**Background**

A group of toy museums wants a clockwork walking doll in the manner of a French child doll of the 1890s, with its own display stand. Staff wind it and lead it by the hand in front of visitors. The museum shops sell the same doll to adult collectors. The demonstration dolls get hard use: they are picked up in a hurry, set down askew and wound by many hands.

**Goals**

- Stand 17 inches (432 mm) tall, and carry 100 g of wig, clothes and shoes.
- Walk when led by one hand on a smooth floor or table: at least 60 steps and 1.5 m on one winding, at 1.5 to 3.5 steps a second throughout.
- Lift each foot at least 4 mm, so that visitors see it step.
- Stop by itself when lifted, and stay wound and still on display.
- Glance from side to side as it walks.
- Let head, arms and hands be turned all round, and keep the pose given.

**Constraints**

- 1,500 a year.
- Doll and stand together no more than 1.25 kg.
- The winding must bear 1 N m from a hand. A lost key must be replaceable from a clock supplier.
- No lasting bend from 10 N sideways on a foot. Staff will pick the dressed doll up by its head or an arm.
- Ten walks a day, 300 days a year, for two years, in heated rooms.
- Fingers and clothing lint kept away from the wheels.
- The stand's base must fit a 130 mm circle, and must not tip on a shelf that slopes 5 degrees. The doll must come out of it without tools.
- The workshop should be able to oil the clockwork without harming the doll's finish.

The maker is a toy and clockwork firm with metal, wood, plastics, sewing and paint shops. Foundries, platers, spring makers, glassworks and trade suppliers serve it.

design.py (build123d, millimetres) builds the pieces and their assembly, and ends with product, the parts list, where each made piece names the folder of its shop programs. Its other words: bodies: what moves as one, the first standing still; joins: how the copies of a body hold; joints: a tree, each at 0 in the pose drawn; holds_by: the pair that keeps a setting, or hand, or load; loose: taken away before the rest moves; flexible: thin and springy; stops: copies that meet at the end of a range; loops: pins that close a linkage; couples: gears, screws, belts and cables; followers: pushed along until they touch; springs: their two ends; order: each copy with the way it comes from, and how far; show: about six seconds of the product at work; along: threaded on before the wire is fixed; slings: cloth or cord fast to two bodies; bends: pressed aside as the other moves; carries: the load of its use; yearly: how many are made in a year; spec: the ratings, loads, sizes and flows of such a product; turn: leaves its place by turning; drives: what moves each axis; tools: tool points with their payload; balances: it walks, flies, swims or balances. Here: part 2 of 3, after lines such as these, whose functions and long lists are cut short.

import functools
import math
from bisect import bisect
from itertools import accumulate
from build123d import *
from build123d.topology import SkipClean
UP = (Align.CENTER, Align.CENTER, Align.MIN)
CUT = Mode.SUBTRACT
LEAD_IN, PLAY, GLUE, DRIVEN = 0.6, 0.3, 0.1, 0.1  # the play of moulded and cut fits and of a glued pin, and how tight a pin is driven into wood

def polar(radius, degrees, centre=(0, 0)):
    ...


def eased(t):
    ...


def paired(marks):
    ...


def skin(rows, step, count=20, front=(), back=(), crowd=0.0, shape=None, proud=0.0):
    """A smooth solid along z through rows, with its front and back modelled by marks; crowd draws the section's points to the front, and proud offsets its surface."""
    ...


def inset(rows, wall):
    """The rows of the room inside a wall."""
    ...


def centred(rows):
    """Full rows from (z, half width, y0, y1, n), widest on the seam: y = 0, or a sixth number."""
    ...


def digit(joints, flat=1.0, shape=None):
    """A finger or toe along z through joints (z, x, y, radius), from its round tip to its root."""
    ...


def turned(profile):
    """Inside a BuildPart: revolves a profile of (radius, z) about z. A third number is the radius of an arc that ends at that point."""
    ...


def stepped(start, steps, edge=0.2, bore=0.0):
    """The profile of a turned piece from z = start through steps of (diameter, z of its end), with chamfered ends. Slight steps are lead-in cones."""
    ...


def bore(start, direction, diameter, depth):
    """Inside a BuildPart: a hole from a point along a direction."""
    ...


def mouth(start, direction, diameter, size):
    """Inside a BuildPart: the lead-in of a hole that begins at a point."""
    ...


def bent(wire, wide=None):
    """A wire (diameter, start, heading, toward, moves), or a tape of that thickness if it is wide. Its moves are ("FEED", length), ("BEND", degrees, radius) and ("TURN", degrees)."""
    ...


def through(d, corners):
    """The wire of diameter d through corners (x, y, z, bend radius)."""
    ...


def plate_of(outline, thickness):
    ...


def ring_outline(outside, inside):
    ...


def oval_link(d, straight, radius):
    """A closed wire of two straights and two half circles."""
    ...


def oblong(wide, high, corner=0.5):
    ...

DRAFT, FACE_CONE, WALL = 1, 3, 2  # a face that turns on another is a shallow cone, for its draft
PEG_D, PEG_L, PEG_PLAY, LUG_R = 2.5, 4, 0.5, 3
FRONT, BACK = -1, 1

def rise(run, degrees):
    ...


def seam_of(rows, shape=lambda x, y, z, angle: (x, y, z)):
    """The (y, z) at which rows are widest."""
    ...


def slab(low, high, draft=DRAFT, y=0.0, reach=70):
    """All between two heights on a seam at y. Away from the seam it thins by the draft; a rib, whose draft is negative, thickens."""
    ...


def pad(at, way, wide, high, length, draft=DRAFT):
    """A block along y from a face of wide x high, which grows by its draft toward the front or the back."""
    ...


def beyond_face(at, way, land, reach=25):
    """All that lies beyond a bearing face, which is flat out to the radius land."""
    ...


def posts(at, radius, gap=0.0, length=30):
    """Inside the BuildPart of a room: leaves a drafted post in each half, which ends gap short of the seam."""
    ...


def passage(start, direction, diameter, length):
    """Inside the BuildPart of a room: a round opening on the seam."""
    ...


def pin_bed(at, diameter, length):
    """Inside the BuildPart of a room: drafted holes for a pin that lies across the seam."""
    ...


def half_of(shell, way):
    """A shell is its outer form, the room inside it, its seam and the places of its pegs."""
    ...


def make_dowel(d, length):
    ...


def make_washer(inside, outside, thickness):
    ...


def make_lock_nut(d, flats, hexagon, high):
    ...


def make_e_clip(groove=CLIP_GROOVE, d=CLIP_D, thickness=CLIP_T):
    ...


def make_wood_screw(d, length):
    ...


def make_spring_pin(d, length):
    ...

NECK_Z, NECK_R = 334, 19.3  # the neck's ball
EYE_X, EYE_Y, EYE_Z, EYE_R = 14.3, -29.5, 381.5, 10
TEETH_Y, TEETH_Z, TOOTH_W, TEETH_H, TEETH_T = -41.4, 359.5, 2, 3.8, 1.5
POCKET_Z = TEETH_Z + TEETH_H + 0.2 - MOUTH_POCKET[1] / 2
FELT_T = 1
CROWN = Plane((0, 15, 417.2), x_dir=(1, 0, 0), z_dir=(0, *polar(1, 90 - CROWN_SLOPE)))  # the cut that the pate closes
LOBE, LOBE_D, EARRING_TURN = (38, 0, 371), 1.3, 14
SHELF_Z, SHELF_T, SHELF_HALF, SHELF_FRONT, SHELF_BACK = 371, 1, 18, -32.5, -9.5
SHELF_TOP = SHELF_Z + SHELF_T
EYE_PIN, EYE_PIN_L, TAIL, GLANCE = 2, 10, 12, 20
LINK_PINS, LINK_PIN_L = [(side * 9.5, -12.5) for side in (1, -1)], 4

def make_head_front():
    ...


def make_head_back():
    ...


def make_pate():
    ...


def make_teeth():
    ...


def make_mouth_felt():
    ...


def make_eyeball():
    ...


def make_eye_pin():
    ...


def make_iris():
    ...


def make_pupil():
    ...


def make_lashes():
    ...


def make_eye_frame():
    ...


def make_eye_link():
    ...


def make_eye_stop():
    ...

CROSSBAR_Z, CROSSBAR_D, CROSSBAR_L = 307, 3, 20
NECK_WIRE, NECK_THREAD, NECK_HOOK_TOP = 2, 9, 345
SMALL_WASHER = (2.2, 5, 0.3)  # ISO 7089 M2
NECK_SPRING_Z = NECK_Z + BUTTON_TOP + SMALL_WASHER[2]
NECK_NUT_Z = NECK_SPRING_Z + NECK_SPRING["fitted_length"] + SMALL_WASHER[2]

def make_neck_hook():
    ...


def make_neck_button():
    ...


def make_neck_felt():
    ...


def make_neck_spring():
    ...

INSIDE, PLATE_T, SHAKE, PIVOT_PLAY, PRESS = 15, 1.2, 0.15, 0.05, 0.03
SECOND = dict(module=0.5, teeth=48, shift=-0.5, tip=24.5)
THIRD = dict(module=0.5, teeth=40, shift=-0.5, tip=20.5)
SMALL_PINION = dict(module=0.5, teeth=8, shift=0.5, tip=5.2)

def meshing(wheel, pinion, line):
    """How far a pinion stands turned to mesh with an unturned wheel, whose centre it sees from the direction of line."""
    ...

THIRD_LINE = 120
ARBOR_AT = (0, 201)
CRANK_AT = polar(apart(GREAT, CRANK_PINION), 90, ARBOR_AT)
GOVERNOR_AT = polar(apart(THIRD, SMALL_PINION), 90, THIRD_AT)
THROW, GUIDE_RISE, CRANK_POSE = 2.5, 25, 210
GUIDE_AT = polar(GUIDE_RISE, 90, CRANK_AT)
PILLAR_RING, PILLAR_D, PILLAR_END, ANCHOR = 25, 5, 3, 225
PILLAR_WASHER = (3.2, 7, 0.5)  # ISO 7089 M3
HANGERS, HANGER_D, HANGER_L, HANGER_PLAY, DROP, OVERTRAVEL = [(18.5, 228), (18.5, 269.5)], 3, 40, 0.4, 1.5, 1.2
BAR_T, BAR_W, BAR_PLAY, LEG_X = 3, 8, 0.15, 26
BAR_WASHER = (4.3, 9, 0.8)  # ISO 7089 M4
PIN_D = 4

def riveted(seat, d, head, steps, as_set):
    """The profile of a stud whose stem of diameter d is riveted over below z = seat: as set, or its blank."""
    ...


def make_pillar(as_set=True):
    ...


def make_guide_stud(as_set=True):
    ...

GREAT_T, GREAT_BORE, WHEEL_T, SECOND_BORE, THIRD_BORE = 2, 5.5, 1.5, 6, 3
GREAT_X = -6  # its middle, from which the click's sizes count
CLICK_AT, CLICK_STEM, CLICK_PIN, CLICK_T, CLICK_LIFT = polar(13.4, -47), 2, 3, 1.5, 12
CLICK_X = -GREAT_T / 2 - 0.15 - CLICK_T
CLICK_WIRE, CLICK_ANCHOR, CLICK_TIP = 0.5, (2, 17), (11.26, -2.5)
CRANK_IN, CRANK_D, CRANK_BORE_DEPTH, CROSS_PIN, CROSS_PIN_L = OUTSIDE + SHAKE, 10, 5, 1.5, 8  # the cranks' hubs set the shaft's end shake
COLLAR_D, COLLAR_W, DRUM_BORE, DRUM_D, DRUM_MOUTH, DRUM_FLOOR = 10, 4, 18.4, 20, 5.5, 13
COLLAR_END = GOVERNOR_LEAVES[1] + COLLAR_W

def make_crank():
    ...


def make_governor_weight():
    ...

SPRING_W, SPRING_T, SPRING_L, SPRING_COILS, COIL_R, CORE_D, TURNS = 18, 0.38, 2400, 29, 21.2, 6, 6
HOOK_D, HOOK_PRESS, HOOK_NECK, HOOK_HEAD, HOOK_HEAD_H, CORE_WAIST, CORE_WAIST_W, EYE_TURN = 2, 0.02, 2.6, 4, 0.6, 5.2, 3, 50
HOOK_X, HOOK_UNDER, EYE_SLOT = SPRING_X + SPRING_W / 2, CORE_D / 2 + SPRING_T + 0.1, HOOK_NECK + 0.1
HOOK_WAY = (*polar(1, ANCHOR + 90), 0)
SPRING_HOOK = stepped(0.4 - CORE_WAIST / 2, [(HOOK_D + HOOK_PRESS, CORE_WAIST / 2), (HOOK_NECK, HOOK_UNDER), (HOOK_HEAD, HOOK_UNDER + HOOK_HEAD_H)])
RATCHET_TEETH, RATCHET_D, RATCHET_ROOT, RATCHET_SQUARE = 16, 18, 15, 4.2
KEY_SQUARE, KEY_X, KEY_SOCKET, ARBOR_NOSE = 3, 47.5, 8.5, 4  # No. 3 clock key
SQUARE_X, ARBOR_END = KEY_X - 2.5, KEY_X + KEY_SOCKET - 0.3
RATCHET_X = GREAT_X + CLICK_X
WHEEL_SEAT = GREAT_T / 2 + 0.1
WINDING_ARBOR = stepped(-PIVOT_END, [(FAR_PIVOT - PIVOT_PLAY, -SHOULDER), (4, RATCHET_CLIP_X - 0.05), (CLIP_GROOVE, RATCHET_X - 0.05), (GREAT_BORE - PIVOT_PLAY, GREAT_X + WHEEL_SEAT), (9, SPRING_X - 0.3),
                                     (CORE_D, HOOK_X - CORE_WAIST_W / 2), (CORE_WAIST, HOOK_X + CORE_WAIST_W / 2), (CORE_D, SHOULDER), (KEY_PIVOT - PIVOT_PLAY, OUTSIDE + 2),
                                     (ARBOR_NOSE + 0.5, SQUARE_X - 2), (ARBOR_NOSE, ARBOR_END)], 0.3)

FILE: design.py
SQUARES = [(RATCHET_SQUARE, RATCHET_X - 0.05, GREAT_X - WHEEL_SEAT), (KEY_SQUARE - PIVOT_PLAY, SQUARE_X, ARBOR_END)]


def make_winding_arbor():
    with BuildPart() as arbor:
        turned(WINDING_ARBOR)
        for flats, start, end in SQUARES:
            with BuildSketch(Plane.XY.offset(start)):
                Circle(4)
                Rectangle(flats, flats, mode=CUT)
            extrude(amount=end - start, mode=CUT)
        bore(Vector(0, 0, HOOK_X) - Vector(HOOK_WAY) * CORE_D, HOOK_WAY, HOOK_D, 2 * CORE_D)
    return arbor.part


def make_spring_hook():
    with BuildPart() as hook:
        turned(SPRING_HOOK)
    return hook.part


def make_mainspring():
    """Its loop end lies on +x. The first half turn hugs the core, and the others lie over the hook's head."""
    loop = PILLAR_D / 2 + 0.03 + SPRING_T / 2
    inner, outer, halves = CORE_D / 2 + 0.03 + SPRING_T / 2, PILLAR_RING - loop, 2 * SPRING_COILS
    over = math.hypot(HOOK_UNDER + HOOK_HEAD_H, HOOK_HEAD / 2) + SPRING_T / 2
    radii = [inner, inner, *[over + (COIL_R - over) * k / (halves - 2) for k in range(halves - 1)], outer]
    with BuildPart() as spring:
        with BuildSketch():
            with BuildLine():
                ends = []
                for side in (-SPRING_T / 2, SPRING_T / 2):
                    for k, (a, b) in enumerate(zip(radii, radii[1:])):
                        ThreePointArc(*[polar((a + b) / 2 + side, 180 * (k + 1) - turn, ((b - a) / 2 * (-1) ** k, 0)) for turn in (0, 90, 180)])
                    ThreePointArc(*[polar(loop - side, 180 + a, (PILLAR_RING, 0)) for a in (0, 160, 320)])
                    ends.append(((-inner - side, 0), polar(loop - side, 140, (PILLAR_RING, 0))))
                for a, b in zip(*ends):
                    Line(a, b)
            make_face()
        extrude(amount=SPRING_W, dir=(0, 0, 1))
        for turn, d in ((90, EYE_SLOT), (90 - EYE_TURN, HOOK_HEAD + 0.3)):
            bore((0, 0, SPRING_W / 2), (*polar(1, turn), 0), d, inner + SPRING_T)
        with BuildSketch(Plane.XY.offset(SPRING_W / 2)):
            Polygon((0, 0), *[polar(inner + 2 * SPRING_T, turn) for turn in (90 - EYE_TURN, 90)], align=None)
        extrude(amount=EYE_SLOT / 2, both=True, mode=CUT)
    return spring.part


def ratchet_outline():
    with BuildSketch(mode=Mode.PRIVATE) as ratchet:
        Polygon(*[polar(d / 2, 360 * k / RATCHET_TEETH + land) for k in range(RATCHET_TEETH) for d, land in ((RATCHET_ROOT, 0), (RATCHET_D, 0), (RATCHET_D, 2))], align=None)
        Rectangle(RATCHET_SQUARE + 0.1, RATCHET_SQUARE + 0.1, mode=CUT)
    return ratchet.sketch


CLICK = [(RATCHET_ROOT / 2 + 0.1, -0.15), (8.7, -3.2), (8.2, -6), (7.4, -8), (11, -9.9), (11, -0.15)]
CLICK_FOOT, CLICK_MIDDLE = -GREAT_T / 2 - CLICK_WIRE / 2 - 0.03, CLICK_X + CLICK_T / 2  # the spring's foot is soldered along the wheel's face
CLICK_SPRING = through(CLICK_WIRE, [(*CLICK_ANCHOR, GREAT_T / 2, 0), (*CLICK_ANCHOR, CLICK_FOOT, 0.6), (10, 13.5, CLICK_FOOT, 6), (13.5, 6, CLICK_MIDDLE, 6), (*CLICK_TIP, CLICK_MIDDLE, 0)])


def click_outline():
    with BuildSketch(mode=Mode.PRIVATE) as click:
        Polygon(*CLICK, align=None)
        with Locations(CLICK_AT):
            Circle(3.2)
            Circle(CLICK_PIN / 2 + 0.1, mode=CUT)
    return click.sketch


def make_ratchet():
    return plate_of(ratchet_outline(), CLICK_T)


def make_click():
    return plate_of(click_outline(), CLICK_T)


def click_stud_profile(as_set=True):
    return riveted(-GREAT_T / 2, CLICK_STEM, (3, 0.6), [(CLICK_STEM, GREAT_T / 2), (CLICK_PIN, 0.15 - CLICK_X), (5, 1.15 - CLICK_X)], as_set)


def make_click_stud(as_set=True):
    with BuildPart() as stud:
        turned(click_stud_profile(as_set))
    return stud.part


def make_click_spring():
    return bent(CLICK_SPRING)


# Leg bar, from its crank pin. The window lets the winding arbor through. With 10 N sideways on the foot it has 210 MPa at the eye, and less once the torso's floor backs it
LEG_LENGTH, BAR_FOOT, THIGH_PINS, THIGH_PIN, THIGH_PIN_L = 221, 124, (128, 137), 2, 24  # heights above the sole
WINDOW_W, WINDOW_H, BAR_LEAD = 17, 12, 0.4


def bar_outline():
    with BuildSketch(mode=Mode.PRIVATE) as bar:
        with Locations((0, BAR_FOOT - LEG_LENGTH)):
            RectangleRounded(BAR_W, LEG_LENGTH - BAR_FOOT, 1.5, align=(Align.CENTER, Align.MIN))
        SlotCenterPoint((0, (GUIDE_RISE + THROW) / 2), (0, 0), BAR_W + 3)
        with Locations((0, ARBOR_AT[1] - CRANK_AT[1])):
            SlotOverall(WINDOW_W + BAR_W, WINDOW_H + BAR_W)
            SlotOverall(WINDOW_W, WINDOW_H, mode=CUT)
        with Locations((0, GUIDE_RISE)):
            SlotCenterToCenter(2 * THROW + 1.2, PIN_D + 0.2, rotation=90, mode=CUT)
    return bar.sketch


BAR_HOLES = [((0, 0), PIN_D)] + [((0, z - LEG_LENGTH), THIGH_PIN + 0.03) for z in THIGH_PINS]


def make_leg_bar():
    with BuildPart() as bar:
        extrude(bar_outline(), BAR_T, dir=(0, 0, 1))
        for place, d in BAR_HOLES:
            bore((*place, 0), (0, 0, 1), d, BAR_T)
        for place, d in BAR_HOLES[1:]:
            mouth((*place, BAR_T), (0, 0, -1), d, BAR_LEAD)
    return bar.part


# The motor hangs on two blocks, whose pins are driven in dry. Lifted, it drops, and the governor's collar lands on the stop wire's rubber: 13 N mm against the train's 2.8
BLOCK_W, BLOCK_D, UPPER_BLOCK_H, LOWER_BLOCK_H, BLOCK_PIN_Z = 29.5, 11, 15, 26, 4  # the hanger pin above a block's underside
BLOCK_FRONT, BLOCK_BACK = HANGERS[0][0] - BLOCK_D / 2, HANGERS[0][0] + BLOCK_D / 2
SCREW_X, SCREW_RISE, SCREW_D, SCREW_L, SCREW_Y, PILOT_D, PILOT_L = 8, 5, 2, 12, 27.7, 1.4, 8
STOP_WIRE_D, STOP_WIRE_L, STOP_WIRE_IN, SLEEVE_D, SLEEVE_L = 1.5, 31, 8, 3.5, 9

# The stop wire stands off centre in a knob on the doll's back. With the lever down, the doll walks. With it up, past centre against its stop, it takes up the play of knob
# and hangers, is bent by the collar and presses it with about 7 N, 17 N mm of braking, however the doll stands or lies. The knob's z is the doll's y
ECCENTRIC, KNOB_RUN, KNOB_STOP, KNOB_ASIDE = 1.25, 90, 280, 0.5  # the knob stands aside from the collar's middle, away from the third wheel
KNOB_X, KNOB_Z = COLLAR_END - COLLAR_W / 2 + KNOB_ASIDE, GOVERNOR_AT[1] - COLLAR_D / 2 - DROP - SLEEVE_D / 2 + ECCENTRIC
KNOB_BORE, KNOB_D, KNOB_H, KNOB_SEAT, KNOB_FELT_T, KNOB_SQUEEZE = 7, 12, 6, 26, 3, 0.5
KNOB_CLIP = (6, 12, 0.7)  # DIN 6799
KNOB_GROOVE, KNOB_NECK = BLOCK_FRONT - KNOB_CLIP[2] - 0.05, KNOB_SEAT + KNOB_FELT_T - KNOB_SQUEEZE
KNOB_TIP = KNOB_GROOVE - 1.2
TONGUE_D, TONGUE_L = 6.5, 12  # a half-round tongue beside the wire backs it when the legs are pulled with the lever up
KNOB = stepped(KNOB_TIP - TONGUE_L, [(TONGUE_D, KNOB_TIP + LEAD_IN), (KNOB_BORE - PIVOT_PLAY, KNOB_GROOVE), (KNOB_CLIP[0], BLOCK_FRONT), (KNOB_BORE - PIVOT_PLAY, KNOB_NECK),
                                     (KNOB_D, KNOB_NECK + KNOB_H)], 0.4)
LEVER_D, LEVER_L, LEVER_IN, LEVER_Y = 3, 20, 8, KNOB_NECK + KNOB_H / 2
KNOB_HOLES = [((ECCENTRIC, 0, KNOB_TIP), (0, 0, 1), STOP_WIRE_D + GLUE / 2, STOP_WIRE_IN), ((KNOB_D / 2, 0, LEVER_Y), (-1, 0, 0), LEVER_D + GLUE, LEVER_IN)]


def knob_place(turn=0):
    return Pos(KNOB_X, 0, KNOB_Z) * Rot(-90, 0, 0) * Rot(0, 0, turn)


def block_holes(lower):
    """(start, direction, diameter, depth), from the hanger pin's middle."""
    holes = [((-BLOCK_W / 2, 0, 0), (1, 0, 0), HANGER_D - DRIVEN, BLOCK_W), *[((side * SCREW_X, BLOCK_D / 2, SCREW_RISE), (0, -1, 0), PILOT_D, PILOT_L) for side in (1, -1)]]
    return holes + [((KNOB_X, BLOCK_D / 2, KNOB_Z - HANGERS[0][1]), (0, -1, 0), KNOB_BORE, BLOCK_D)] * lower


def motor_block(lower):
    with BuildPart() as block:
        with Locations((0, 0, -BLOCK_PIN_Z)):
            Box(BLOCK_W, BLOCK_D, LOWER_BLOCK_H if lower else UPPER_BLOCK_H, align=UP)
        for hole in block_holes(lower):
            bore(*hole)
    return block.part


def make_lower_block():
    return motor_block(True)


def make_upper_block():
    return motor_block(False)


def make_stop_knob():
    with BuildPart() as knob:
        turned(KNOB)
        with Locations((0, 0, KNOB_TIP)):
            Box(KNOB_D, KNOB_D, TONGUE_L, align=(Align.MIN, Align.CENTER, Align.MAX), mode=CUT)
        for hole in KNOB_HOLES:
            bore(*hole)
    return knob.part


def make_stop_washer():
    return make_washer(KNOB_BORE, KNOB_D, KNOB_FELT_T)


def make_stop_wire():
    with BuildPart() as wire:
        Cylinder(STOP_WIRE_D / 2, STOP_WIRE_L, align=UP)
    return wire.part


def make_stop_sleeve():
    return make_washer(STOP_WIRE_D - 0.1, SLEEVE_D, SLEEVE_L)


# ---- Key, cast in one piece. It pushes on to wind, and pulls off before the left arm is let down past it
SHANK_D, BOW_X, BOW_W, BOW_H, BOW_ROD, BOW_END_R, WAIST_D = 5.5, 82, 14.5, 35, 2.6, 6, 2.8  # the bow along the middle of its rim
BOW_SIDE_R = ((BOW_H / 2 - BOW_END_R) ** 2 + (BOW_W / 2) ** 2 - BOW_END_R ** 2) / (BOW_W - 2 * BOW_END_R)
BOW_SIDE = math.degrees(math.asin((BOW_H / 2 - BOW_END_R) / (BOW_SIDE_R - BOW_END_R)))
BOW = (BOW_ROD, (0, 0, BOW_X - BOW_W / 2), (0, 1, 0), (0, 0, 1),
       [("BEND", BOW_SIDE, BOW_SIDE_R), ("BEND", 180 - 2 * BOW_SIDE, BOW_END_R), ("BEND", 2 * BOW_SIDE, BOW_SIDE_R), ("BEND", 180 - 2 * BOW_SIDE, BOW_END_R), ("BEND", BOW_SIDE, BOW_SIDE_R)])
KEY_END = BOW_X + BOW_W / 2
KEY_PILOT = (KEY_SQUARE + 0.1, KEY_SOCKET + 2.5)
KEY_SHANK = [(0, KEY_X), (2.8, KEY_X), (3.1, KEY_X + 0.3), (3.1, KEY_X + 2), (SHANK_D / 2, KEY_X + 3), (SHANK_D / 2, KEY_X + KEY_PILOT[1] + 2), (2.2, BOW_X - BOW_W / 2 - 2), (2.2, BOW_X - 5),
             (WAIST_D / 2, BOW_X - 2), (WAIST_D / 2, BOW_X), (1.8, KEY_END - 4), (2.8, KEY_END - 1.8), (0.8, KEY_END), (0, KEY_END)]


def make_key(as_cast=False):
    with BuildPart() as key:
        turned(KEY_SHANK)
        add(bent(BOW))
        if not as_cast:
            bore((0, 0, KEY_X), (0, 0, 1), *KEY_PILOT)
            with Locations((0, 0, KEY_X)):
                Box(KEY_SQUARE, KEY_SQUARE, KEY_SOCKET, align=UP, mode=CUT)
    return key.part


HIP_HALF, HIP_DEEP = 45, 32.8
TORSO = centred([(173, 24, -23, 23, 3), (174.4, 29, -26, 26, 2.9), (176.2, 34.5, -28.4, 28.4, 2.7), (178, 39.8, -30.4, 30.4, 2.45), (179.8, 43.4, -31.8, 31.8, 2.3),
                 (182.4, 44.8, -32.6, 32.6, 2.3), (186, HIP_HALF, -HIP_DEEP, HIP_DEEP, 2.3),
                 (193, 44.9, -32.5, 32.6, 2.3), (202, 44.2, -32.9, 32.3, 2.3), (211, 43.3, -32.8, 31.5, 2.3), (220, 42, -32.3, 30.3, 2.35),
                 (230, 39.8, -31.5, 29, 2.4), (240, 37.8, -30.6, 28.2, 2.45), (250, 37, -30, 28, 2.5), (261, 37.4, -29.8, 28, 2.5), (272, 38.3, -29.8, 28.1, 2.6), (285, 40, -30, 28.3, 2.7),
                 (296, 42, -29, 28, 2.8), (306, 42.6, -26.8, 27, 2.8), (314, 41.4, -23.6, 25.6, 2.6), (319, 37, -20.8, 24.2, 2.35), (323.5, 30.6, -17.6, 22.7, 2.15),
                 (327.5, 24, -13.5, 21.3, 2), (330.5, 17.5, -10, 18.6, 2, 2)])
BELLY = paired([(0, 214, 21, 15, 3.6, 0), (0, 238, 3.4, 15, -0.5, 0), (0, 219, 3, 3, -0.6, 0), (25, 207, 5, 11, -1.1, 0), (18, 292, 13, 11, 1.5, 0), (0, 283, 5, 22, -0.3, 0)])
SPINE = paired([(0, 300, 5, 11, -0.5, 0), (19, 298, 10, 11, 1, 0)])
SHOULDER_X, SHOULDER_Z = 40.4, 301
BOSS_D, BOSS_L, ARM_BORE, LIMB_PLAY, SHOULDER_LAND, SHOULDER_WALL, SHOULDER_PAD_Z = 12, 4.5, 8, 0.5, 8, 3.5, 268
CUP_R, CEILING_Z = NECK_R + 0.15, 322.5  # the neck's ball sits in a ring of the cup
TORSO_PEGS = [(side * x, 0, z) for x, z in ((40.8, 189), (33.2, 262)) for side in (1, -1)]
KEY_HOLE = 6.5
# A floor shuts the clockwork in, and its two slots back the leg bars against a knock from the side
FLOOR_Z, SLOT_W, SLOT_L, SLOT_DRAFT = 175.6, BAR_T + 3, 26, 4
RIB_D, RIB_TOP = 20, LEVER_Y + LEVER_D / 2  # its ends are the stop lever's stops
# Corked holes in the back, for an oiling needle: two lead outside the motor's plates, and the low one between them. Each place is the middle of a cork's inner end
OIL_HOLES, OIL_W, OIL_CORK_L = [(19, 23, 231), (-19, 23, 231), (-11, 28.2, 202)], 5, 5


@functools.cache
def torso_shell():
    screws = [(side * SCREW_X, z + SCREW_RISE) for _, z in HANGERS for side in (1, -1)]
    with BuildPart(mode=Mode.PRIVATE) as countersink:
        shank = (SCREW_D + PLAY) / 2
        turned([(0, -5), (shank, -5), (shank, shank - SCREW_D), (SCREW_D + 0.1, 0.1), (SCREW_D + 0.3, 3), (0, 3)])
    with BuildPart(mode=Mode.PRIVATE) as knob_seat:
        stem, rim = (KNOB_BORE + LIMB_PLAY) / 2, (KNOB_D + LIMB_PLAY) / 2
        turned([(0, BLOCK_BACK - 1), (stem, BLOCK_BACK - 1), (stem, KNOB_SEAT), (rim, KNOB_SEAT), (rim + rise(10, DRAFT), KNOB_SEAT + 10), (0, KNOB_SEAT + 10)])
    with BuildPart(mode=Mode.PRIVATE) as form:
        add(skin(TORSO, 3, 44, front=BELLY, back=SPINE))
        add(slab(FLOOR_Z - WALL, NECK_Z), mode=Mode.INTERSECT)
        add([beyond_face((side * SHOULDER_X, 0, SHOULDER_Z), (side, 0, 0), SHOULDER_LAND) for side in (1, -1)], mode=CUT)
        with BuildSketch(Plane(knob_place()).offset(KNOB_SEAT + 1)):
            add(ring_outline(RIB_D, KNOB_D + 2))
            Polygon((0, 0), *[polar(RIB_D, a) for a in (KNOB_STOP, 0, KNOB_RUN)], align=None, mode=Mode.INTERSECT)
            for turn in (KNOB_RUN, KNOB_STOP):
                Rectangle(2 * RIB_D, LEVER_D - 2 * rise(LEVER_Y - KNOB_SEAT - 1, DRAFT), turn, (Align.MIN, Align.CENTER), mode=CUT)
        extrude(amount=RIB_TOP - KNOB_SEAT - 1, taper=DRAFT)
        add(knob_place() * knob_seat.part, mode=CUT)
        for x, z in screws:
            add(Pos(x, SCREW_Y, z) * Rot(-90, 0, 0) * countersink.part, mode=CUT)
    with BuildPart(mode=Mode.PRIVATE) as room:
        add(skin(inset(TORSO, WALL)[:-2], 3, 36, front=BELLY, back=SPINE))
        add(slab(FLOOR_Z, CEILING_Z), mode=Mode.INTERSECT)
        for side in (1, -1):
            add(Pos(0, 0, SHOULDER_PAD_Z + 70) * Rot(0, side * 90, 0) * slab(SHOULDER_X - SHOULDER_WALL, 60, -DRAFT), mode=CUT)
            passage((0, 0, SHOULDER_Z), (side, 0, 0), BOSS_D + LIMB_PLAY, 80)
        for (_, z), high in zip(HANGERS, (LOWER_BLOCK_H, UPPER_BLOCK_H)):
            add(pad((0, BLOCK_BACK, z - BLOCK_PIN_Z + high / 2), BACK, 24, high, 10, 5), mode=CUT)  # for a motor block
        for peg in TORSO_PEGS:
            posts(peg, LUG_R)
        posts((0, 0, CROSSBAR_Z), CROSSBAR_D / 2 + WALL, NECK_WIRE / 2 + PLAY)
        pin_bed((0, 0, CROSSBAR_Z), CROSSBAR_D, CROSSBAR_L)
        with Locations((0, 0, NECK_Z)):
            Sphere(CUP_R, rotation=(0, 0, 40))
        with BuildSketch(Plane.XY.offset(FLOOR_Z + WALL)), Locations((LEG_X, 0), (-LEG_X, 0)):
            end = SLOT_W / 2 - rise(SLOT_L / 2, SLOT_DRAFT)
            Polygon((SLOT_W / 2, 0), (end, SLOT_L / 2), (-end, SLOT_L / 2), (-SLOT_W / 2, 0), (-end, -SLOT_L / 2), (end, -SLOT_L / 2), align=None)
        extrude(amount=40, dir=(0, 0, -1))
        with BuildSketch(Plane.YZ.offset(35)), Locations((ARBOR_AT[0], ARBOR_AT[1] - DROP / 2)):
            SlotCenterToCenter(DROP, KEY_HOLE, rotation=90)
        extrude(amount=45)
        for place in OIL_HOLES:
            add(pad(place, BACK, OIL_W - DRIVEN, OIL_W - DRIVEN, 12, FACE_CONE))
    return form.part, room.part, [(0, FLOOR_Z), (0, NECK_Z)], TORSO_PEGS


def make_torso_front():
    return half_of(torso_shell(), FRONT)


def make_torso_back():
    return half_of(torso_shell(), BACK)


def make_oil_cork():
    return pad((0, 0, 0), BACK, OIL_W, OIL_W, OIL_CORK_L, FACE_CONE)


# ---- Arm, along its forearm from the wrist: x outward
WRIST_X, WRIST_DROP, SPLAY, ELBOW_BEND, WRIST_R = 54.5, 86.5, 27, 9, 9.2
ARM_ROOT = (Pos(WRIST_X, 0, -WRIST_DROP) * Rot(-ELBOW_BEND, 0, 0)).inverse().position.rotate(Axis.Y, SPLAY)  # the shoulder's centre; its axis points outward
SHOULDER_AXIS = Vector(1, 0, 0).rotate(Axis.Y, SPLAY)
ARM = [(0, -WRIST_R, WRIST_R, -WRIST_R, WRIST_R, 2, 0), (8, -10.2, 11.6, -10.4, 10.4, 2, 0), (16, -11.2, 14, -11.8, 11.8, 2, 0), (24, -11.6, 16.8, -13, 13, 2, 0),
       (33, -11.3, 19, -13.6, 13.8, 2.05, 0), (41, -10.2, 19.8, -13.2, 14.2, 2.1, 0), (48, -9.2, 19.6, -13, 14, 2.1, 0), (56, -9.4, 19, -14.8, 12.4, 2.1, -2),
       (64, -10.8, 18, -17.8, 10.4, 2.1, -5), (72, -12, 16.8, -20.4, 8.4, 2.1, -8.2), (80, -13.2, 15.2, -22.8, 6, 2.1, -11.4),
       *[(*row, ARM_ROOT.Y) for row in ((88, -14.8, 14, -25.2, 3.6, 2.15), (95, -17.5, 13.2, -26.8, 1.6, 2.2), (101.5, -18.5, 11.6, -27.2, -0.6, 2.2), (107, -16.5, 8.2, -25.6, -3.4, 2.1),
                                        (111, -12.5, 3.8, -22.2, -6.8, 2), (113, -7.5, -0.8, -17.6, -10.8, 2))]]
ARM_MARKS = [(0, 48, 6, 4, -0.5, 0), (2, 70, 8, 11, 0.8, 0), (0, 86, 10, 4, -0.4, -3), (-2, 76, 2.6, 13, -1.1, 0), (4, 40, 2.6, 9, -0.6, 0)]
ARM_ROOM = [(11, -3.5, 3.5, -3.5, 3.5, 2, 0), (15, -7.6, 9.4, -8.2, 8.2, 2, 0), *inset(ARM, WALL)[3:-1]]
ARM_PEGS = [(-7.4, 0, 26), (15.6, 0, 42)]
WRIST_PEG, WRIST_PEG_L, WRIST_GAP, WRIST_NECK, COLLAR_Z = 9, 13, 0.4, 7, (7, 9)  # a collar in the forearm keeps the hand's peg
CUSHION_D, CUSHION_BORE, CUSHION_T, CUSHION_SQUEEZE = 15, WRIST_PEG, 3, 0.5  # the felt washer that brakes the hand
ARM_PIN, ARM_PIN_L, ARM_PIN_X, ARM_POST_R, ARM_POST_GAP = 2, 14, 6.5, 2.8, 1.3  # the hook's pin lies in a post of each half
HOOK_WIRE, HOOK_EYE, HOOK_BEND, HOOK_SPAN, ELASTIC_D = 1.6, 1.85, 2.35, 20, 3  # the elastic pulls 26 N, and the shoulders hold 55 N mm against an arm's 20
HOOK_SLANT = math.degrees(math.asin((HOOK_EYE + HOOK_BEND) / HOOK_SPAN))
ARM_HOOK = (HOOK_WIRE, (polar(HOOK_EYE, HOOK_SLANT + 150)[0], 0, polar(HOOK_EYE, HOOK_SLANT + 150)[1]), (polar(1, HOOK_SLANT + 240)[0], 0, polar(1, HOOK_SLANT + 240)[1]),
            (polar(1, HOOK_SLANT + 330)[0], 0, polar(1, HOOK_SLANT + 330)[1]),
            [("BEND", 300, HOOK_EYE), ("FEED", HOOK_SPAN * math.cos(math.radians(HOOK_SLANT))), ("TURN", 180), ("BEND", 180, HOOK_BEND), ("FEED", 3)])  # its open throat stands 6 clear of the boss
ELASTIC_END = SHOULDER_X + ARM_PIN_X - HOOK_SPAN - HOOK_BEND


@functools.cache
def arm_shell():
    pin = ARM_ROOT + SHOULDER_AXIS * ARM_PIN_X
    with BuildPart(mode=Mode.PRIVATE) as boss:
        turned(stepped(-1, [(BOSS_D, BOSS_L)], 0.6))
    with BuildPart(mode=Mode.PRIVATE) as form:
        add(skin(ARM, 3, 28, front=ARM_MARKS, crowd=0.3))
        add(beyond_face(ARM_ROOT + SHOULDER_AXIS * 0.05, -SHOULDER_AXIS, BOSS_D / 2 + 1), mode=CUT)
        add(Plane(ARM_ROOT, x_dir=(0, 1, 0), z_dir=-SHOULDER_AXIS).location * boss.part)
    with BuildPart(mode=Mode.PRIVATE) as socket:
        recess = CUSHION_T - CUSHION_SQUEEZE - WRIST_GAP
        cushion, peg, neck = ((d + LIMB_PLAY) / 2 for d in (CUSHION_D, WRIST_PEG, WRIST_NECK))
        turned([(0, -40), (cushion, -40), (cushion, recess - rise(cushion - peg, FACE_CONE)), (peg, recess), (peg, COLLAR_Z[0]), *[(neck, z) for z in COLLAR_Z], (peg, COLLAR_Z[1]), (peg, 16), (0, 16)])
    with BuildPart(mode=Mode.PRIVATE) as room:
        add(skin(ARM_ROOM, 3, 20, front=ARM_MARKS[3:]))
        add(beyond_face(ARM_ROOT + SHOULDER_AXIS * 2.5, -SHOULDER_AXIS, 1), mode=CUT)
        passage(ARM_ROOT + SHOULDER_AXIS * 3.2, -SHOULDER_AXIS, ARM_BORE, 60)
        add(Rot(0, 0, 40) * socket.part)
        for peg in ARM_PEGS:
            posts(peg, LUG_R)
        posts(pin, ARM_POST_R, ARM_POST_GAP)
        pin_bed(pin, ARM_PIN, ARM_PIN_L)
    return form.part, room.part, seam_of(ARM), ARM_PEGS


@functools.cache
def make_left_arm_front():
    return half_of(arm_shell(), FRONT)


@functools.cache
def make_left_arm_back():
    return half_of(arm_shell(), BACK)


def make_right_arm_front():
    return mirror(make_left_arm_front(), Plane.YZ)


def make_right_arm_back():
    return mirror(make_left_arm_back(), Plane.YZ)


def make_arm_hook():
    return bent(ARM_HOOK)


def make_elastic():
    with BuildPart() as loop:
        add(bent(oval_link(ELASTIC_D, 2 * ELASTIC_END, HOOK_BEND)))
    return loop.part


def make_wrist_washer():
    return make_washer(CUSHION_BORE, CUSHION_D, CUSHION_T)


# ---- Hand, down from the wrist: x toward the little finger, its back toward -y. It is laid out flat and then cupped
PALM = [(z, x0, x1, -half, half, n) for z, x0, x1, half, n in ((-28.5, -0.5, 9.6, 1.3, 2), (-27, -3.2, 12, 2.7, 2.4), (-24, -5.2, 13.2, 4.2, 2.7), (-20.5, -7.4, 12.6, 5.3, 2.6), (-16, -10, 11.2, 6.5, 2.4),
                                                             (-11, -10.2, 9.7, 7.5, 2.2), (-6, -9.4, 8.9, 8.2, 2.05), (0, -8.9, 8.9, 8.9, 2))]
KNUCKLES = [(x, z, 1.3, 1.8, -0.4, 0) for x, z in ((-1.2, -20.5), (3.6, -21), (8, -20.5))]
FINGERS = [[(-40.5, -2.6, 2.6), (-34, -2.2, 3), (-28.5, -1.9, 3.3), (-22, -2, 3.6), (-15, -2.2, 3.5)],  # z, x, radius
           [(-43, 3.3, 2.6), (-37, 3.4, 2.9), (-30.5, 3.6, 3.2), (-23, 3.3, 3.3), (-15, 2.2, 3.1)],
           [(-41.5, 9.4, 2.5), (-36, 9.1, 2.8), (-30, 8.7, 3.1), (-23, 7.8, 3.2), (-15, 5.6, 2.9)],
           [(-36.5, 15.6, 2.3), (-31.5, 14.7, 2.6), (-26.5, 13.2, 2.9), (-21, 10.2, 2.9), (-15, 6.8, 2.6)],
           [(-27.5, -12.8, 3.3), (-22, -10.8, 3.7), (-16.5, -8.2, 4.3), (-11, -5.2, 4.5), (-6, -3, 4)]]
HAND_CORE = (4, 3, 25)  # the wrist is cored through the peg: diameters at mouth and end, depth


def cupped(x, y, z, angle=0):
    return (x, y + eased((-z - 6) / 18) * ((x - 3.5) ** 2 / 40 - 1.4) + max(-z - 27, 0) ** 2 / 45, z)


def hand_core():
    wide, narrow, deep = HAND_CORE
    with BuildPart(mode=Mode.PRIVATE) as core:
        turned([(0, WRIST_PEG_L - deep), (narrow / 2, WRIST_PEG_L - deep), (wide / 2, WRIST_PEG_L), (wide / 2 + 1, WRIST_PEG_L + deep), (0, WRIST_PEG_L + deep)])
    return Rot(0, 0, 90) * core.part


@functools.cache
def hand_form():
    with BuildPart(mode=Mode.PRIVATE) as peg:
        turned(stepped(-2, [(WRIST_PEG, COLLAR_Z[0] - PLAY), (WRIST_NECK, COLLAR_Z[1] + 0.02), (WRIST_PEG, WRIST_PEG_L)], 0.6))
    with BuildPart(mode=Mode.PRIVATE) as hand:
        add(skin(PALM, 1.1, 36, front=KNUCKLES, crowd=0.3, shape=cupped))
        for joints in FINGERS:
            add(digit([(z, x, 0, r) for z, x, r in joints], shape=cupped))
        add(beyond_face((0, 0, -WRIST_GAP), (0, 0, 1), WRIST_PEG / 2 - 1), mode=CUT)
        add(Rot(0, 0, 90) * peg.part)
    return hand.part


@functools.cache
def make_left_hand():
    with BuildPart() as hand:
        add(hand_form())
        add(hand_core(), mode=CUT)
    return hand.part


def make_right_hand():
    return mirror(make_left_hand(), Plane.YZ)


CHAIN_LONG, CHAIN_WIDE, CHAIN_WIRE = 4.8, 3.2, 1.1
BRACELET = [(-5.6, 10.6, 9.4, 0.2, 20), (-13, 12.7, 9.3, 0.3, 22)]  # each turn: z, half width, half depth, x, links


def make_bracelet():
    """Two turns of curb chain round the right hand, which meet under its palm."""
    link = bent(oval_link(CHAIN_WIRE, CHAIN_LONG - CHAIN_WIDE, (CHAIN_WIDE - CHAIN_WIRE) / 2))
    links = []
    for (z, wide, deep, x, count), lean in zip(BRACELET, (-2.6, 2.6)):
        point = lambda t: Vector(x + wide * math.cos(t), deep * math.sin(t), z + lean * ((1 + math.sin(t)) / 2) ** 2)
        turn = Edge.make_spline([point(2 * math.pi * k / 16) for k in range(16)], periodic=True)
        for k in range(count):
            along = turn % (k / count)
            links.append(Plane(turn @ (k / count), x_dir=along, z_dir=along.cross(Vector(0, 0, 1))) * Rot(28 * (-1) ** k, 0, 0) * link)
    with BuildPart() as bracelet:
        add(links)
    return bracelet.part


# ---- Leg
LEG_TOP, CUFF_Z, CUFF_R, THIGH_R = 154, 143, 20, 20.5
TOE_OUT = {1: 1, -1: 7}  # side 1 is the doll's left
LEG = [(-1, 15.4, 34.4, -20, 18, 2.6, -7), (1.2, 12.8, 37.1, -23, 22, 2.7, -7), (4, 12.1, 37.8, -24.5, 23.4, 2.7, -7), (7.2, 12.2, 37, -22.2, 23.6, 2.6, -6), (10.5, 12.6, 35.5, -17, 23.2, 2.5, -3.5),
       (14.5, 12.6, 34, -9.8, 22.4, 2.3, 1.5), (19.5, 12.6, 33.4, -3.8, 21.4, 2.2, 6.5), (26, 12.4, 33.6, -2, 21, 2.1, 9.5), (34, 12, 35.4, -2.6, 21.4, 2.1, 9.5), (44, 11.3, 38.3, -4.6, 22.8, 2.1, 9),
       (55, 10.6, 40.6, -7.2, 24.2, 2.1, 8.5), (66, 10, 41.8, -9.6, 24.2, 2.1, 7.3), (77, 9.4, 41.5, -11.6, 22, 2.1, 5.2), (88, 7.6, 39.8, -14.6, 18, 2.1, 1.7), (98, 6.2, 40, -17.6, 16, 2.15, 0),
       (110, 5.2, 42, -19.4, 17.2, 2.15, 0), (122, 5.3, 44.4, -20.2, 19.2, 2.1, 0), (130, 5.4, 45.9, -20.5, 20.2, 2.05, 0),
       *[(z, LEG_X - r, LEG_X + r, -r, r, 2, 0) for z, r in ((137, THIGH_R), (CUFF_Z, CUFF_R), (149, CUFF_R), (LEG_TOP + 1, CUFF_R))]]
LEG_ROOM = [(1, 19, 31, -13, 14, 2.4, -7), (3, 16.2, 33.8, -17.4, 18.4, 2.5, -7), (5, 14.6, 35.2, -20, 20.8, 2.6, -7), (7.6, 14.5, 34.6, -18, 21.4, 2.6, -6), *inset(LEG, WALL)[4:],
            (LEG_TOP + 30, *inset(LEG, WALL)[-1][1:])]
LEG_PEGS = [(16.6, 9.5, 30), (30.2, 9.5, 30), (9.8, 0, 104), (36.8, 0, 104)]
KNEE = [(23, 98, 10, 8, 2.2, 0), (23, 88, 10, 3.4, -1, 5), (23, 108, 10, 3, -0.4, -2), (24.5, 60, 4, 22, 0.7, 0)]

TOES = [[(-33.2, 16.6, 4.5, 3.5), (-26.5, 16.8, 4.7, 4), (-20, 17.2, 5.1, 4.6), (-13, 17.8, 5.6, 5.1), (-6, 19.5, 6, 4.5)],  # y, x, height, radius
        [(-32.6, 22.1, 3.9, 2.9), (-26.5, 22.1, 4.3, 3.5), (-20, 22, 5.1, 4.5), (-13, 22, 6.2, 5.6), (-6, 22, 6.5, 5)],
        [(-31, 26.5, 3.8, 2.8), (-25, 26.4, 4.2, 3.4), (-19, 26.1, 5, 4.3), (-12.5, 25.8, 6, 5.4), (-6, 25, 6.5, 5)],
        [(-28.6, 30.8, 3.7, 2.7), (-23, 30.6, 4, 3.2), (-17.5, 30.2, 4.7, 4), (-11.5, 29.6, 5.4, 4.8), (-5, 28, 6, 4.5)],
        [(-25.2, 34.5, 3.8, 2.4), (-20.8, 34.4, 3.9, 2.8), (-16.5, 34, 4.2, 3.3), (-11.5, 33.5, 4.5, 3.6), (-4, 31.5, 5, 3.5)]]
# The plug goes on its bar up to the slit's floor and is pinned there in the open. The leg follows until the plug seats in its two ribs, and the plug's flat points the foot
PLUG_D, PLUG_L, PLUG_SLOT, PLUG_TOP, PLUG_FLAT, PLUG_LEAD, LEG_RIB = 28, 26, BAR_T + GLUE, 142, 12, 0.8, 3
PLUG = stepped(PLUG_TOP - PLUG_L, [(PLUG_D - PLAY, PLUG_TOP)], PLUG_LEAD)
PLUG_FACE = PLUG_FLAT - PLAY / 2
THIGH_PIN_X = LEG_X + PLUG_FACE - THIGH_PIN_L


@functools.cache
def leg_form():
    with BuildPart(mode=Mode.PRIVATE) as form:
        add(skin(LEG, lambda z: min(1.6 + z / 20, 3.2), 32, front=KNEE, crowd=0.25))
        add([slab(-10, 0, -DRAFT, LEG[0][6]), slab(LEG_TOP, LEG_TOP + 10, -DRAFT)], mode=CUT)
        for joints in TOES:
            add(Rot(-90, 0, 0) * digit([(y, x, -high, r) for y, x, high, r in joints]))
    return form.part


@functools.cache
def leg_shell(side):
    """On +x."""
    seat = PLUG_TOP - PLUG_L
    with BuildPart(mode=Mode.PRIVATE) as socket:
        turned([(0, seat - 4), (PLUG_D / 2 - 2, seat - 4), (PLUG_D / 2 - 2, seat - 0.1), (PLUG_D / 2, seat + 0.1), (PLUG_D / 2, PLUG_TOP - PLUG_LEAD), (PLUG_D / 2 + 2 * PLUG_LEAD, PLUG_TOP + PLUG_LEAD),
                (0, PLUG_TOP + PLUG_LEAD)])
    with BuildPart(mode=Mode.PRIVATE) as key:
        with Locations(Rot(0, 0, -TOE_OUT[side]) * Pos(PLUG_FLAT, 0, seat - 5)):
            Box(PLUG_D, PLUG_D, PLUG_L + 10, align=(Align.MIN, Align.CENTER, Align.MIN))
        split(bisect_by=Plane.XZ)
    with BuildPart(mode=Mode.PRIVATE) as bed:
        add(Rot(0, 0, 90) * socket.part)
        add(key.part, mode=CUT)
    with BuildPart(mode=Mode.PRIVATE) as room:
        add(skin(LEG_ROOM, lambda z: min(2 + z / 20, 4), 20, front=KNEE[:2]))
        add([slab(-10, WALL, -DRAFT, LEG[0][6]), slab(seat - WALL, seat + LEG_RIB, -DRAFT), slab(PLUG_TOP - LEG_RIB - PLUG_LEAD, PLUG_TOP, -DRAFT)], mode=CUT)
        add(Pos(LEG_X, 0, 0) * bed.part)
        for peg in LEG_PEGS:
            posts(peg, LUG_R)
    return leg_form(), room.part, seam_of(LEG[1:]), LEG_PEGS


def make_left_leg_front():
    return half_of(leg_shell(1), FRONT)


@functools.cache
def make_left_leg_back():
    return half_of(leg_shell(1), BACK)


def make_right_leg_front():
    return mirror(half_of(leg_shell(-1), FRONT), Plane.YZ)


def make_right_leg_back():
    return mirror(make_left_leg_back(), Plane.YZ)


def make_thigh_plug():
    with BuildPart() as plug:
        turned(PLUG)
        with Locations((0, 0, BAR_FOOT)):
            Box(PLUG_SLOT, 2 * PLUG_D, PLUG_L, align=UP, mode=CUT)
        with BuildSketch(Plane.XZ), Locations((0, PLUG_TOP)):
            RegularPolygon(PLUG_SLOT / 2 + PLUG_LEAD, 4)
        extrude(amount=PLUG_D, both=True, mode=CUT)
        split(bisect_by=Plane.YZ.offset(PLUG_FACE), keep=Keep.BOTTOM)
        for z in THIGH_PINS:
            bore((-PLUG_D, 0, z), (1, 0, 0), THIGH_PIN - DRIVEN, 2 * PLUG_D)
    return plug.part


def crank_pin(side):
    return polar(THROW, CRANK_POSE + (0 if side > 0 else 180), CRANK_AT)


def leg_place(side):
    """Where a leg stands, on its crank pin and guide stud."""
    y, z = crank_pin(side)
    return Pos(0, y, z) * Rot(math.degrees(math.atan2(y - GUIDE_AT[0], GUIDE_AT[1] - z)), 0, 0) * Pos(0, 0, -LEG_LENGTH)


def toed_out(side):
    return leg_place(side) * Pos(side * LEG_X, 0, 0) * Rot(0, 0, side * TOE_OUT[side]) * Pos(-side * LEG_X, 0, 0)


# ---- Cloth. The tapes are cut from the roll, wound on and glued; they cover the raw edges of the hip cloths
TAPE_T, CLOTH_T, TAPE_GAP = 0.8, 0.5, 0.3
WAIST_TAPE_Z, WAIST_TAPE_W, THIGH_TAPE_Z, THIGH_TAPE_W = 179.5, 12, 135.5, 20
HIP_FRONT_R, HIP_SIDE_R, HIP_FRONT, HIP_FLAT = 76.2, 31, 17.5, 1  # the hips' outline in arcs, and the degrees of the front one to each side
HIP_SIDE = [("FEED", HIP_FLAT), ("BEND", 180 - 2 * HIP_FRONT, HIP_SIDE_R), ("FEED", HIP_FLAT)]
HIP_TAPE_Y = HIP_FRONT_R - polar(HIP_FRONT_R - HIP_SIDE_R, HIP_FRONT)[0] + polar(HIP_FLAT, HIP_FRONT)[1]
WAIST_TAPE = (TAPE_T, (0, -HIP_TAPE_Y, WAIST_TAPE_W / 2), (1, 0, 0), (0, 1, 0),
              [("BEND", HIP_FRONT, HIP_FRONT_R), *HIP_SIDE, ("BEND", 2 * HIP_FRONT, HIP_FRONT_R), *HIP_SIDE, ("BEND", HIP_FRONT - math.degrees(TAPE_GAP / HIP_FRONT_R), HIP_FRONT_R)])
THIGH_TAPE_R = THIGH_R + 0.05 + TAPE_T / 2
THIGH_TAPE = (TAPE_T, (0, THIGH_TAPE_R, THIGH_TAPE_W / 2), (-1, 0, 0), (0, -1, 0), [("BEND", 360 - math.degrees(TAPE_GAP / THIGH_TAPE_R), THIGH_TAPE_R)])
CLOTH_TOP, PLEATS, PLEAT_H = WAIST_TAPE_Z + 2.5, 10, 2.2
CUFF_TOP = CRANK_AT[1] - LEG_LENGTH + LEG_TOP  # at half lift
BLOUSE_Z = CUFF_TOP + 2
# The stride's slack is a tuck, which turns over the thigh's rim and lies inside it: heights above the rim, and radii
TUCK = [(-0.6, CUFF_R + 0.03), (0.3, 19.7), (0.6, 18.9), (0.3, 18.1), (-0.6, 17.7), (-2, 17.7), (-5, 17.7), (-6.5, 17.7), (-8, 17.1), (-8.6, 15.6), (-8, 14.1), (-6.5, 13.5), (-5, 13.5),
        (-2, 13.5), (-0.5, 13.6), (1.4, 14.7), (2.1, 16.8), (2.2, 19.4)]
GAITER = [*[(CUFF_TOP + up, LEG_X - r, LEG_X + r, -r, r, 2) for up, r in [(up, CUFF_R + 0.03) for up in (-16, -11, -6, -2)] + TUCK],
          (162, 4.8, 46.6, -20.7, 20.7, 2), (163.2, 1.8, 46.7, -21.2, 21.2, 2.05), (164.4, -3, 46.6, -21.7, 21.7, 2.1), (166.2, -9, 46.2, -22.6, 22.6, 2.15), (168.4, -16, 45.2, -23.8, 23.8, 2.2),
          (171, -25, 43.4, -25.4, 25.4, 2.3), (173.6, -33, 41.2, -27.2, 27.2, 2.4),
          *[(z, -half, half, -deep, deep, n) for z, half, deep, n in ((176, 40, 29, 2.45), (178, 41.2, 30.6, 2.4), (179.8, 43.4, 31.8, 2.3), (182.4, 44.7, 32.5, 2.3),
                                                                     *[(z, HIP_HALF, HIP_DEEP, 2.3) for z in (185, 188, 191)])]]


def make_waist_tape():
    return bent(WAIST_TAPE, WAIST_TAPE_W)


def make_thigh_tape():
    return bent(THIGH_TAPE, THIGH_TAPE_W)


def gathers(side):
    """The folds of a hip cloth. Below, it goes with the leg; at its seam and at the hem, with the torso."""
    leg = leg_place(side) * Pos(0, 0, LEG_TOP - CUFF_TOP)

    def folded(x, y, z, angle):
        up = (z - BLOUSE_Z) / (WAIST_TAPE_Z - BLOUSE_Z)
        with_leg = eased(x / (5 + 24 * max(up - 0.1, 0))) * eased(1.2 - 1.35 * up)
        about = math.atan2(x - LEG_X + 4, -y)
        phase = PLEATS * about + (8 - 2 * side) * up * math.cos(about) + 1.1 * math.sin(2 * about + side)
        fold = PLEAT_H * eased(3.5 * up) * eased(3.5 - 3.5 * up) * eased(x / 10) * (1.9 * math.sqrt(0.68 + 0.5 * math.sin(phase)) - 1.7 + 0.7 * up)
        point = Vector(x + fold * math.sin(about), y - fold * math.cos(about), z)
        return point + ((leg * Pos(point)).position - point) * with_leg

    return folded


def hip_pad(side, proud=0.0):
    """On +x, from a thigh up to the hem."""
    return skin(GAITER, lambda z: 1.8 if z < CUFF_TOP - 10 else 1.3, 112, shape=gathers(side), proud=proud)


def hip_cloth(side):
    edge = (leg_place(side) * Pos(0, 0, CUFF_Z)).position.Z
    with BuildPart() as cloth:
        add(hip_pad(side, CLOTH_T))
        with Locations((50.02, 0, edge)):
            Box(100, 100, CLOTH_TOP - edge, align=UP, mode=Mode.INTERSECT)
        add(hip_pad(side), mode=CUT)
    return cloth.part


def make_left_hip_cloth():
    return hip_cloth(1)


def make_right_hip_cloth():
    return mirror(hip_cloth(-1), Plane.YZ)


# ---- Stand
BASE_D, BASE_H, BASE_Y, BASE_T, STAND_T = 114, 3, -22, 1.5, 1  # with the doll it stands on a slope of 10 degrees
POST_L, POST_Y, POST_LEAN, POST_HOLE, POST_HOLE_Z = 198, 19, 7.5, 6, 55
# The post is an open channel. Its flanges widen from the first strap down, and flare out at the foot
WEB_HALF, POST_BEND, FLANGE_ANGLE, FLANGE, FLANGE_LOW, FLANGE_FOOT, FLARE_Z, FLARE_TOE, FLARE_R = 4, 1.6, 65, 2.7, 5.9, 14, 12, 1.5, 16
CLIP_WIRE, CLIP_Z, CLIP_FOOT, CLIP_HALF, CLIP_TIP = 3, 275, 116, 45.5, (37.6, -14)
CLIP_BACK, CLIP_SET = 29.9, 16  # where it lies on the back, and the degrees by which its arms are curled further: they close 10 a side and pinch the chest ahead of its widest with 7.5 N
STRAPS, STRAP_H = (98, 170, 191), 11  # across the flanges; the upper two keep the clip in the channel
GUSSET_Z, GUSSET_REACH = 7, 7.5  # the foot stays the channel against the base


def in_channel(run, inside=True):
    """The (x, y) of a flange's inner or outer face, at a run from its bend."""
    return polar(run, -FLANGE_ANGLE, polar(POST_BEND + (0 if inside else STAND_T), 90 - FLANGE_ANGLE, (WEB_HALF, -STAND_T - POST_BEND)))


def channel_half(y):
    """The channel's clear half width."""
    x0, y0 = in_channel(0)
    return x0 + (y0 - y) / rise(1, FLANGE_ANGLE)


STRAP_W, STRAP_Y = 2 * in_channel(FLANGE, False)[0], in_channel(FLANGE)[1]
CLIP_Y = STRAP_Y + CLIP_WIRE / 2
CLIP_X = channel_half(CLIP_Y) - (CLIP_WIRE / 2 - 0.045) / math.sin(math.radians(FLANGE_ANGLE))  # its legs spring outward, and wedge between flanges and straps
FLANGE_DROP = rise(-in_channel(FLANGE_FOOT, False)[1], POST_LEAN)
GUSSET_RUN = (-GUSSET_REACH, -GUSSET_Z - rise(GUSSET_REACH + STAND_T, POST_LEAN))


def post_place():
    """The post's frame: its back on y = 0, leaning back."""
    return Pos(0, POST_Y, BASE_H) * Rot(-POST_LEAN, 0, 0)


def clip_corners():
    on_post = lambda z: tuple((post_place() * Pos(CLIP_X, CLIP_Y, z)).position)
    top = on_post((CLIP_Z - BASE_H) / math.cos(math.radians(POST_LEAN)))
    half = [(*CLIP_TIP, top[2], 0), (CLIP_HALF + 1, -9.5, top[2], 8), (CLIP_HALF - 1, 26, top[2], 18), (CLIP_X, CLIP_BACK, top[2], 4), (*top, 5), (*on_post(CLIP_FOOT), CLIP_X)]
    return half + [(-x, *rest) for x, *rest in half[::-1]]


STAND_CLIP = through(CLIP_WIRE, clip_corners())


def make_stand_base():
    """Upside down, as it lies on the mandrel."""
    r = BASE_D / 2
    with BuildPart() as base:
        turned([(0, 0), (r - BASE_H, 0), (r, BASE_H, BASE_H), (r - BASE_T, BASE_H), (r - BASE_H, BASE_T, BASE_T - BASE_H), (0, BASE_T)])
    return base.part


def flange_outline():
    with BuildSketch(mode=Mode.PRIVATE) as flange:
        with BuildLine():
            toe = (FLANGE_FOOT, FLARE_TOE - FLANGE_DROP)
            Polyline((FLANGE_LOW, FLARE_Z), (FLANGE, STRAPS[0] - STRAP_H / 2), (FLANGE, POST_L), (0, POST_L), (0, 0), (FLANGE_FOOT, -FLANGE_DROP), toe)
            RadiusArc(toe, (FLANGE_LOW, FLARE_Z), FLARE_R)
        make_face()
    return flange.sketch


def make_stand_post():
    corner = Axis((WEB_HALF, -STAND_T - POST_BEND, 0), (0, 0, -1))
    with BuildPart(mode=Mode.PRIVATE) as half:
        Box(WEB_HALF, STAND_T, POST_L, align=(Align.MIN, Align.MAX, Align.MIN))
        with BuildSketch(Plane.YZ.offset(WEB_HALF)):
            Rectangle(STAND_T, POST_L, align=(Align.MAX, Align.MIN))
        revolve(axis=corner, revolution_arc=FLANGE_ANGLE)
        add((Pos(WEB_HALF, 0, 0) * Rot(90, 0, 0) * plate_of(flange_outline(), STAND_T)).rotate(corner, FLANGE_ANGLE))
    with BuildPart() as post:
        add([half.part, half.part.mirror(Plane.YZ)])
        bore((0, 0, POST_HOLE_Z), (0, -1, 0), POST_HOLE, STAND_T)
    return post.part


def make_stand_strap():
    return plate_of(oblong(STRAP_W, STRAP_H), STAND_T)


def gusset_outline():
    """Down its slope from the web."""
    long = math.hypot(*GUSSET_RUN)
    half = [(WEB_HALF, 0), *[(channel_half(-STAND_T - deep) - 0.02, -long * deep / GUSSET_REACH) for deep in (STAND_T, GUSSET_REACH)]]
    with BuildSketch(mode=Mode.PRIVATE) as gusset:
        Polygon(*half[::-1], *[(-x, y) for x, y in half], align=None)
    return gusset.sketch


def make_stand_foot():
    return plate_of(gusset_outline(), STAND_T)


def make_stand_clip():
    return bent(STAND_CLIP)


# ---- Where things stand
HEAD_TURN, ARM_RAISE, HAND_TURN = 7, {1: 27, -1: 15}, {1: 0, -1: -50}
SIDES = (1, -1)


def across(place=(0, 0), x=0.0, turn=0.0, side=1):
    """Stands a motor piece at (y, z), its own z along the doll's x; side -1 turns it over."""
    return Plane.YZ.location * Pos(*place, x) * Rot(0, 0, turn) * Rot(0 if side > 0 else 180, 0, 0)


def shoulder(side):
    return Pos(side * SHOULDER_X, 0, SHOULDER_Z) * Rot(-ARM_RAISE[side], 0, 0)


def wrist(side):
    return shoulder(side) * Pos(side * WRIST_X, 0, -WRIST_DROP) * Rot(-ELBOW_BEND, 0, 0) * Rot(0, -side * SPLAY, 0)


def spot(place, *point):
    return tuple((place * Pos(*point)).position)


def way(place, *direction):
    return tuple(Vector(spot(place, *direction)) - place.position)


def arm_pin_place(side):
    return shoulder(side) * Pos(side * ARM_PIN_X, 0, 0) * Rot(-ELBOW_BEND, 0, 0)


head = Rot(0, 0, HEAD_TURN)
earring = head * Pos(LOBE) * Rot(0, 0, EARRING_TURN)
forward, backward = Rot(90, 0, 0), Rot(-90, 0, 0)  # turn a piece's z to -y, or to +y
arbor, wheel, knob = across(ARBOR_AT), across(ARBOR_AT, GREAT_X), knob_place(KNOB_RUN)
THIRD_TURN, GOVERNOR_TURN = meshing(SECOND, SMALL_PINION, THIRD_LINE), meshing(THIRD, SMALL_PINION, 90)
governor = across(GOVERNOR_AT, COLLAR_END)
crank = {s: across(CRANK_AT, 0, CRANK_POSE + (0 if s > 0 else 180), s) for s in SIDES}
bar_pins = [(place, s) for s in SIDES for place in (crank_pin(s), GUIDE_AT)]

if __name__ == "__main__":
    eyeball, iris, pupil, lashes, eye_pin, eye_stop = make_eyeball(), make_iris(), make_pupil(), make_lashes(), make_eye_pin(), make_eye_stop()
    small_washer, bar_washer, e_clip, pillar, pillar_nut = make_washer(*SMALL_WASHER), make_washer(*BAR_WASHER), make_e_clip(), make_pillar(), make_lock_nut(3, 5.5, 2.4, 4)
    arm_hook, arm_pin, wrist_washer, strap, oil_cork = make_arm_hook(), make_dowel(ARM_PIN, ARM_PIN_L), make_wrist_washer(), make_stand_strap(), make_oil_cork()
    plug, thigh_pin, thigh_tape, bar = make_thigh_plug(), make_dowel(THIGH_PIN, THIGH_PIN_L), make_thigh_tape(), make_leg_bar()
    stud, crank_piece, cross_pin, weight = make_guide_stud(), make_crank(), make_spring_pin(CROSS_PIN, CROSS_PIN_L), make_governor_weight()
    pillar_washer, link_pin, hanger, screw = make_washer(*PILLAR_WASHER), make_dowel(EYE_PIN, LINK_PIN_L), make_dowel(HANGER_D, HANGER_L), make_wood_screw(SCREW_D, SCREW_L)
    eyes = [head * Pos(s * EYE_X, EYE_Y, EYE_Z) for s in SIDES]
    assembly = Compound(children=[
        Pos(0, BASE_Y, BASE_H) * Rot(180, 0, 0) * make_stand_base(),  # Stand base-1
        post_place() * Pos(0, -STAND_T, GUSSET_Z) * Rot(math.degrees(math.atan(GUSSET_RUN[1] / GUSSET_RUN[0])), 0, 0) * make_stand_foot(),  # Stand foot-1
        post_place() * make_stand_post(),  # Stand post-1
        *[post_place() * Pos(0, STRAP_Y, z) * forward * strap for z in STRAPS],  # Stand strap
        Pos() * make_stand_clip(),  # Stand clip-1
        Pos() * make_torso_front(),  # Torso front-1
        Pos() * make_torso_back(),  # Torso back-1
        *[Pos(*place) * oil_cork for place in OIL_HOLES],  # Oil cork
        Pos(0, 0, WAIST_TAPE_Z) * make_waist_tape(),  # Waist tape-1
        Pos() * make_left_hip_cloth(),  # Left hip cloth-1
        Pos() * make_right_hip_cloth(),  # Right hip cloth-1
        Pos(0, -CROSSBAR_L / 2, CROSSBAR_Z) * backward * make_dowel(CROSSBAR_D, CROSSBAR_L),  # Crossbar-1
        Pos(0, 0, CROSSBAR_Z) * make_neck_hook(),  # Neck hook-1
        Pos(0, 0, NECK_Z) * make_neck_felt(),  # Neck felt-1
        Pos(0, 0, NECK_Z) * make_neck_button(),  # Neck button-1
        *[Pos(0, 0, z - SMALL_WASHER[2]) * small_washer for z in (NECK_SPRING_Z, NECK_NUT_Z)],  # Neck washer
        Pos(0, 0, NECK_SPRING_Z) * make_neck_spring(),  # Neck spring-1
        Pos(0, 0, NECK_NUT_Z) * make_lock_nut(2, 4, 1.6, 2.2),  # Neck nut-1
        head * make_head_front(),  # Head front-1
        head * make_head_back(),  # Head back-1
        head * CROWN.location * make_pate(),  # Pate-1
        head * Pos(0, TEETH_Y + TEETH_T, TEETH_Z) * forward * make_teeth(),  # Teeth-1
        head * Pos(0, TEETH_Y + TEETH_T + FELT_T, POCKET_Z) * forward * make_mouth_felt(),  # Mouth felt-1
        *[eye * eyeball for eye in eyes],  # Eyeball
        *[eye * forward * iris for eye in eyes],  # Iris
        *[eye * forward * pupil for eye in eyes],  # Pupil
        *[eye * forward * lashes for eye in eyes],  # Lashes
        head * Pos(0, 0, SHELF_Z) * make_eye_frame(),  # Eye frame-1
        *[head * Pos(s * EYE_X, EYE_Y, SHELF_Z) * eye_pin for s in SIDES],  # Eye pin
        *[head * Pos(*place, SHELF_Z) * link_pin for place in LINK_PINS],  # Link pin
        head * Pos(0, 0, SHELF_TOP + 0.05) * make_eye_link(),  # Eye link-1
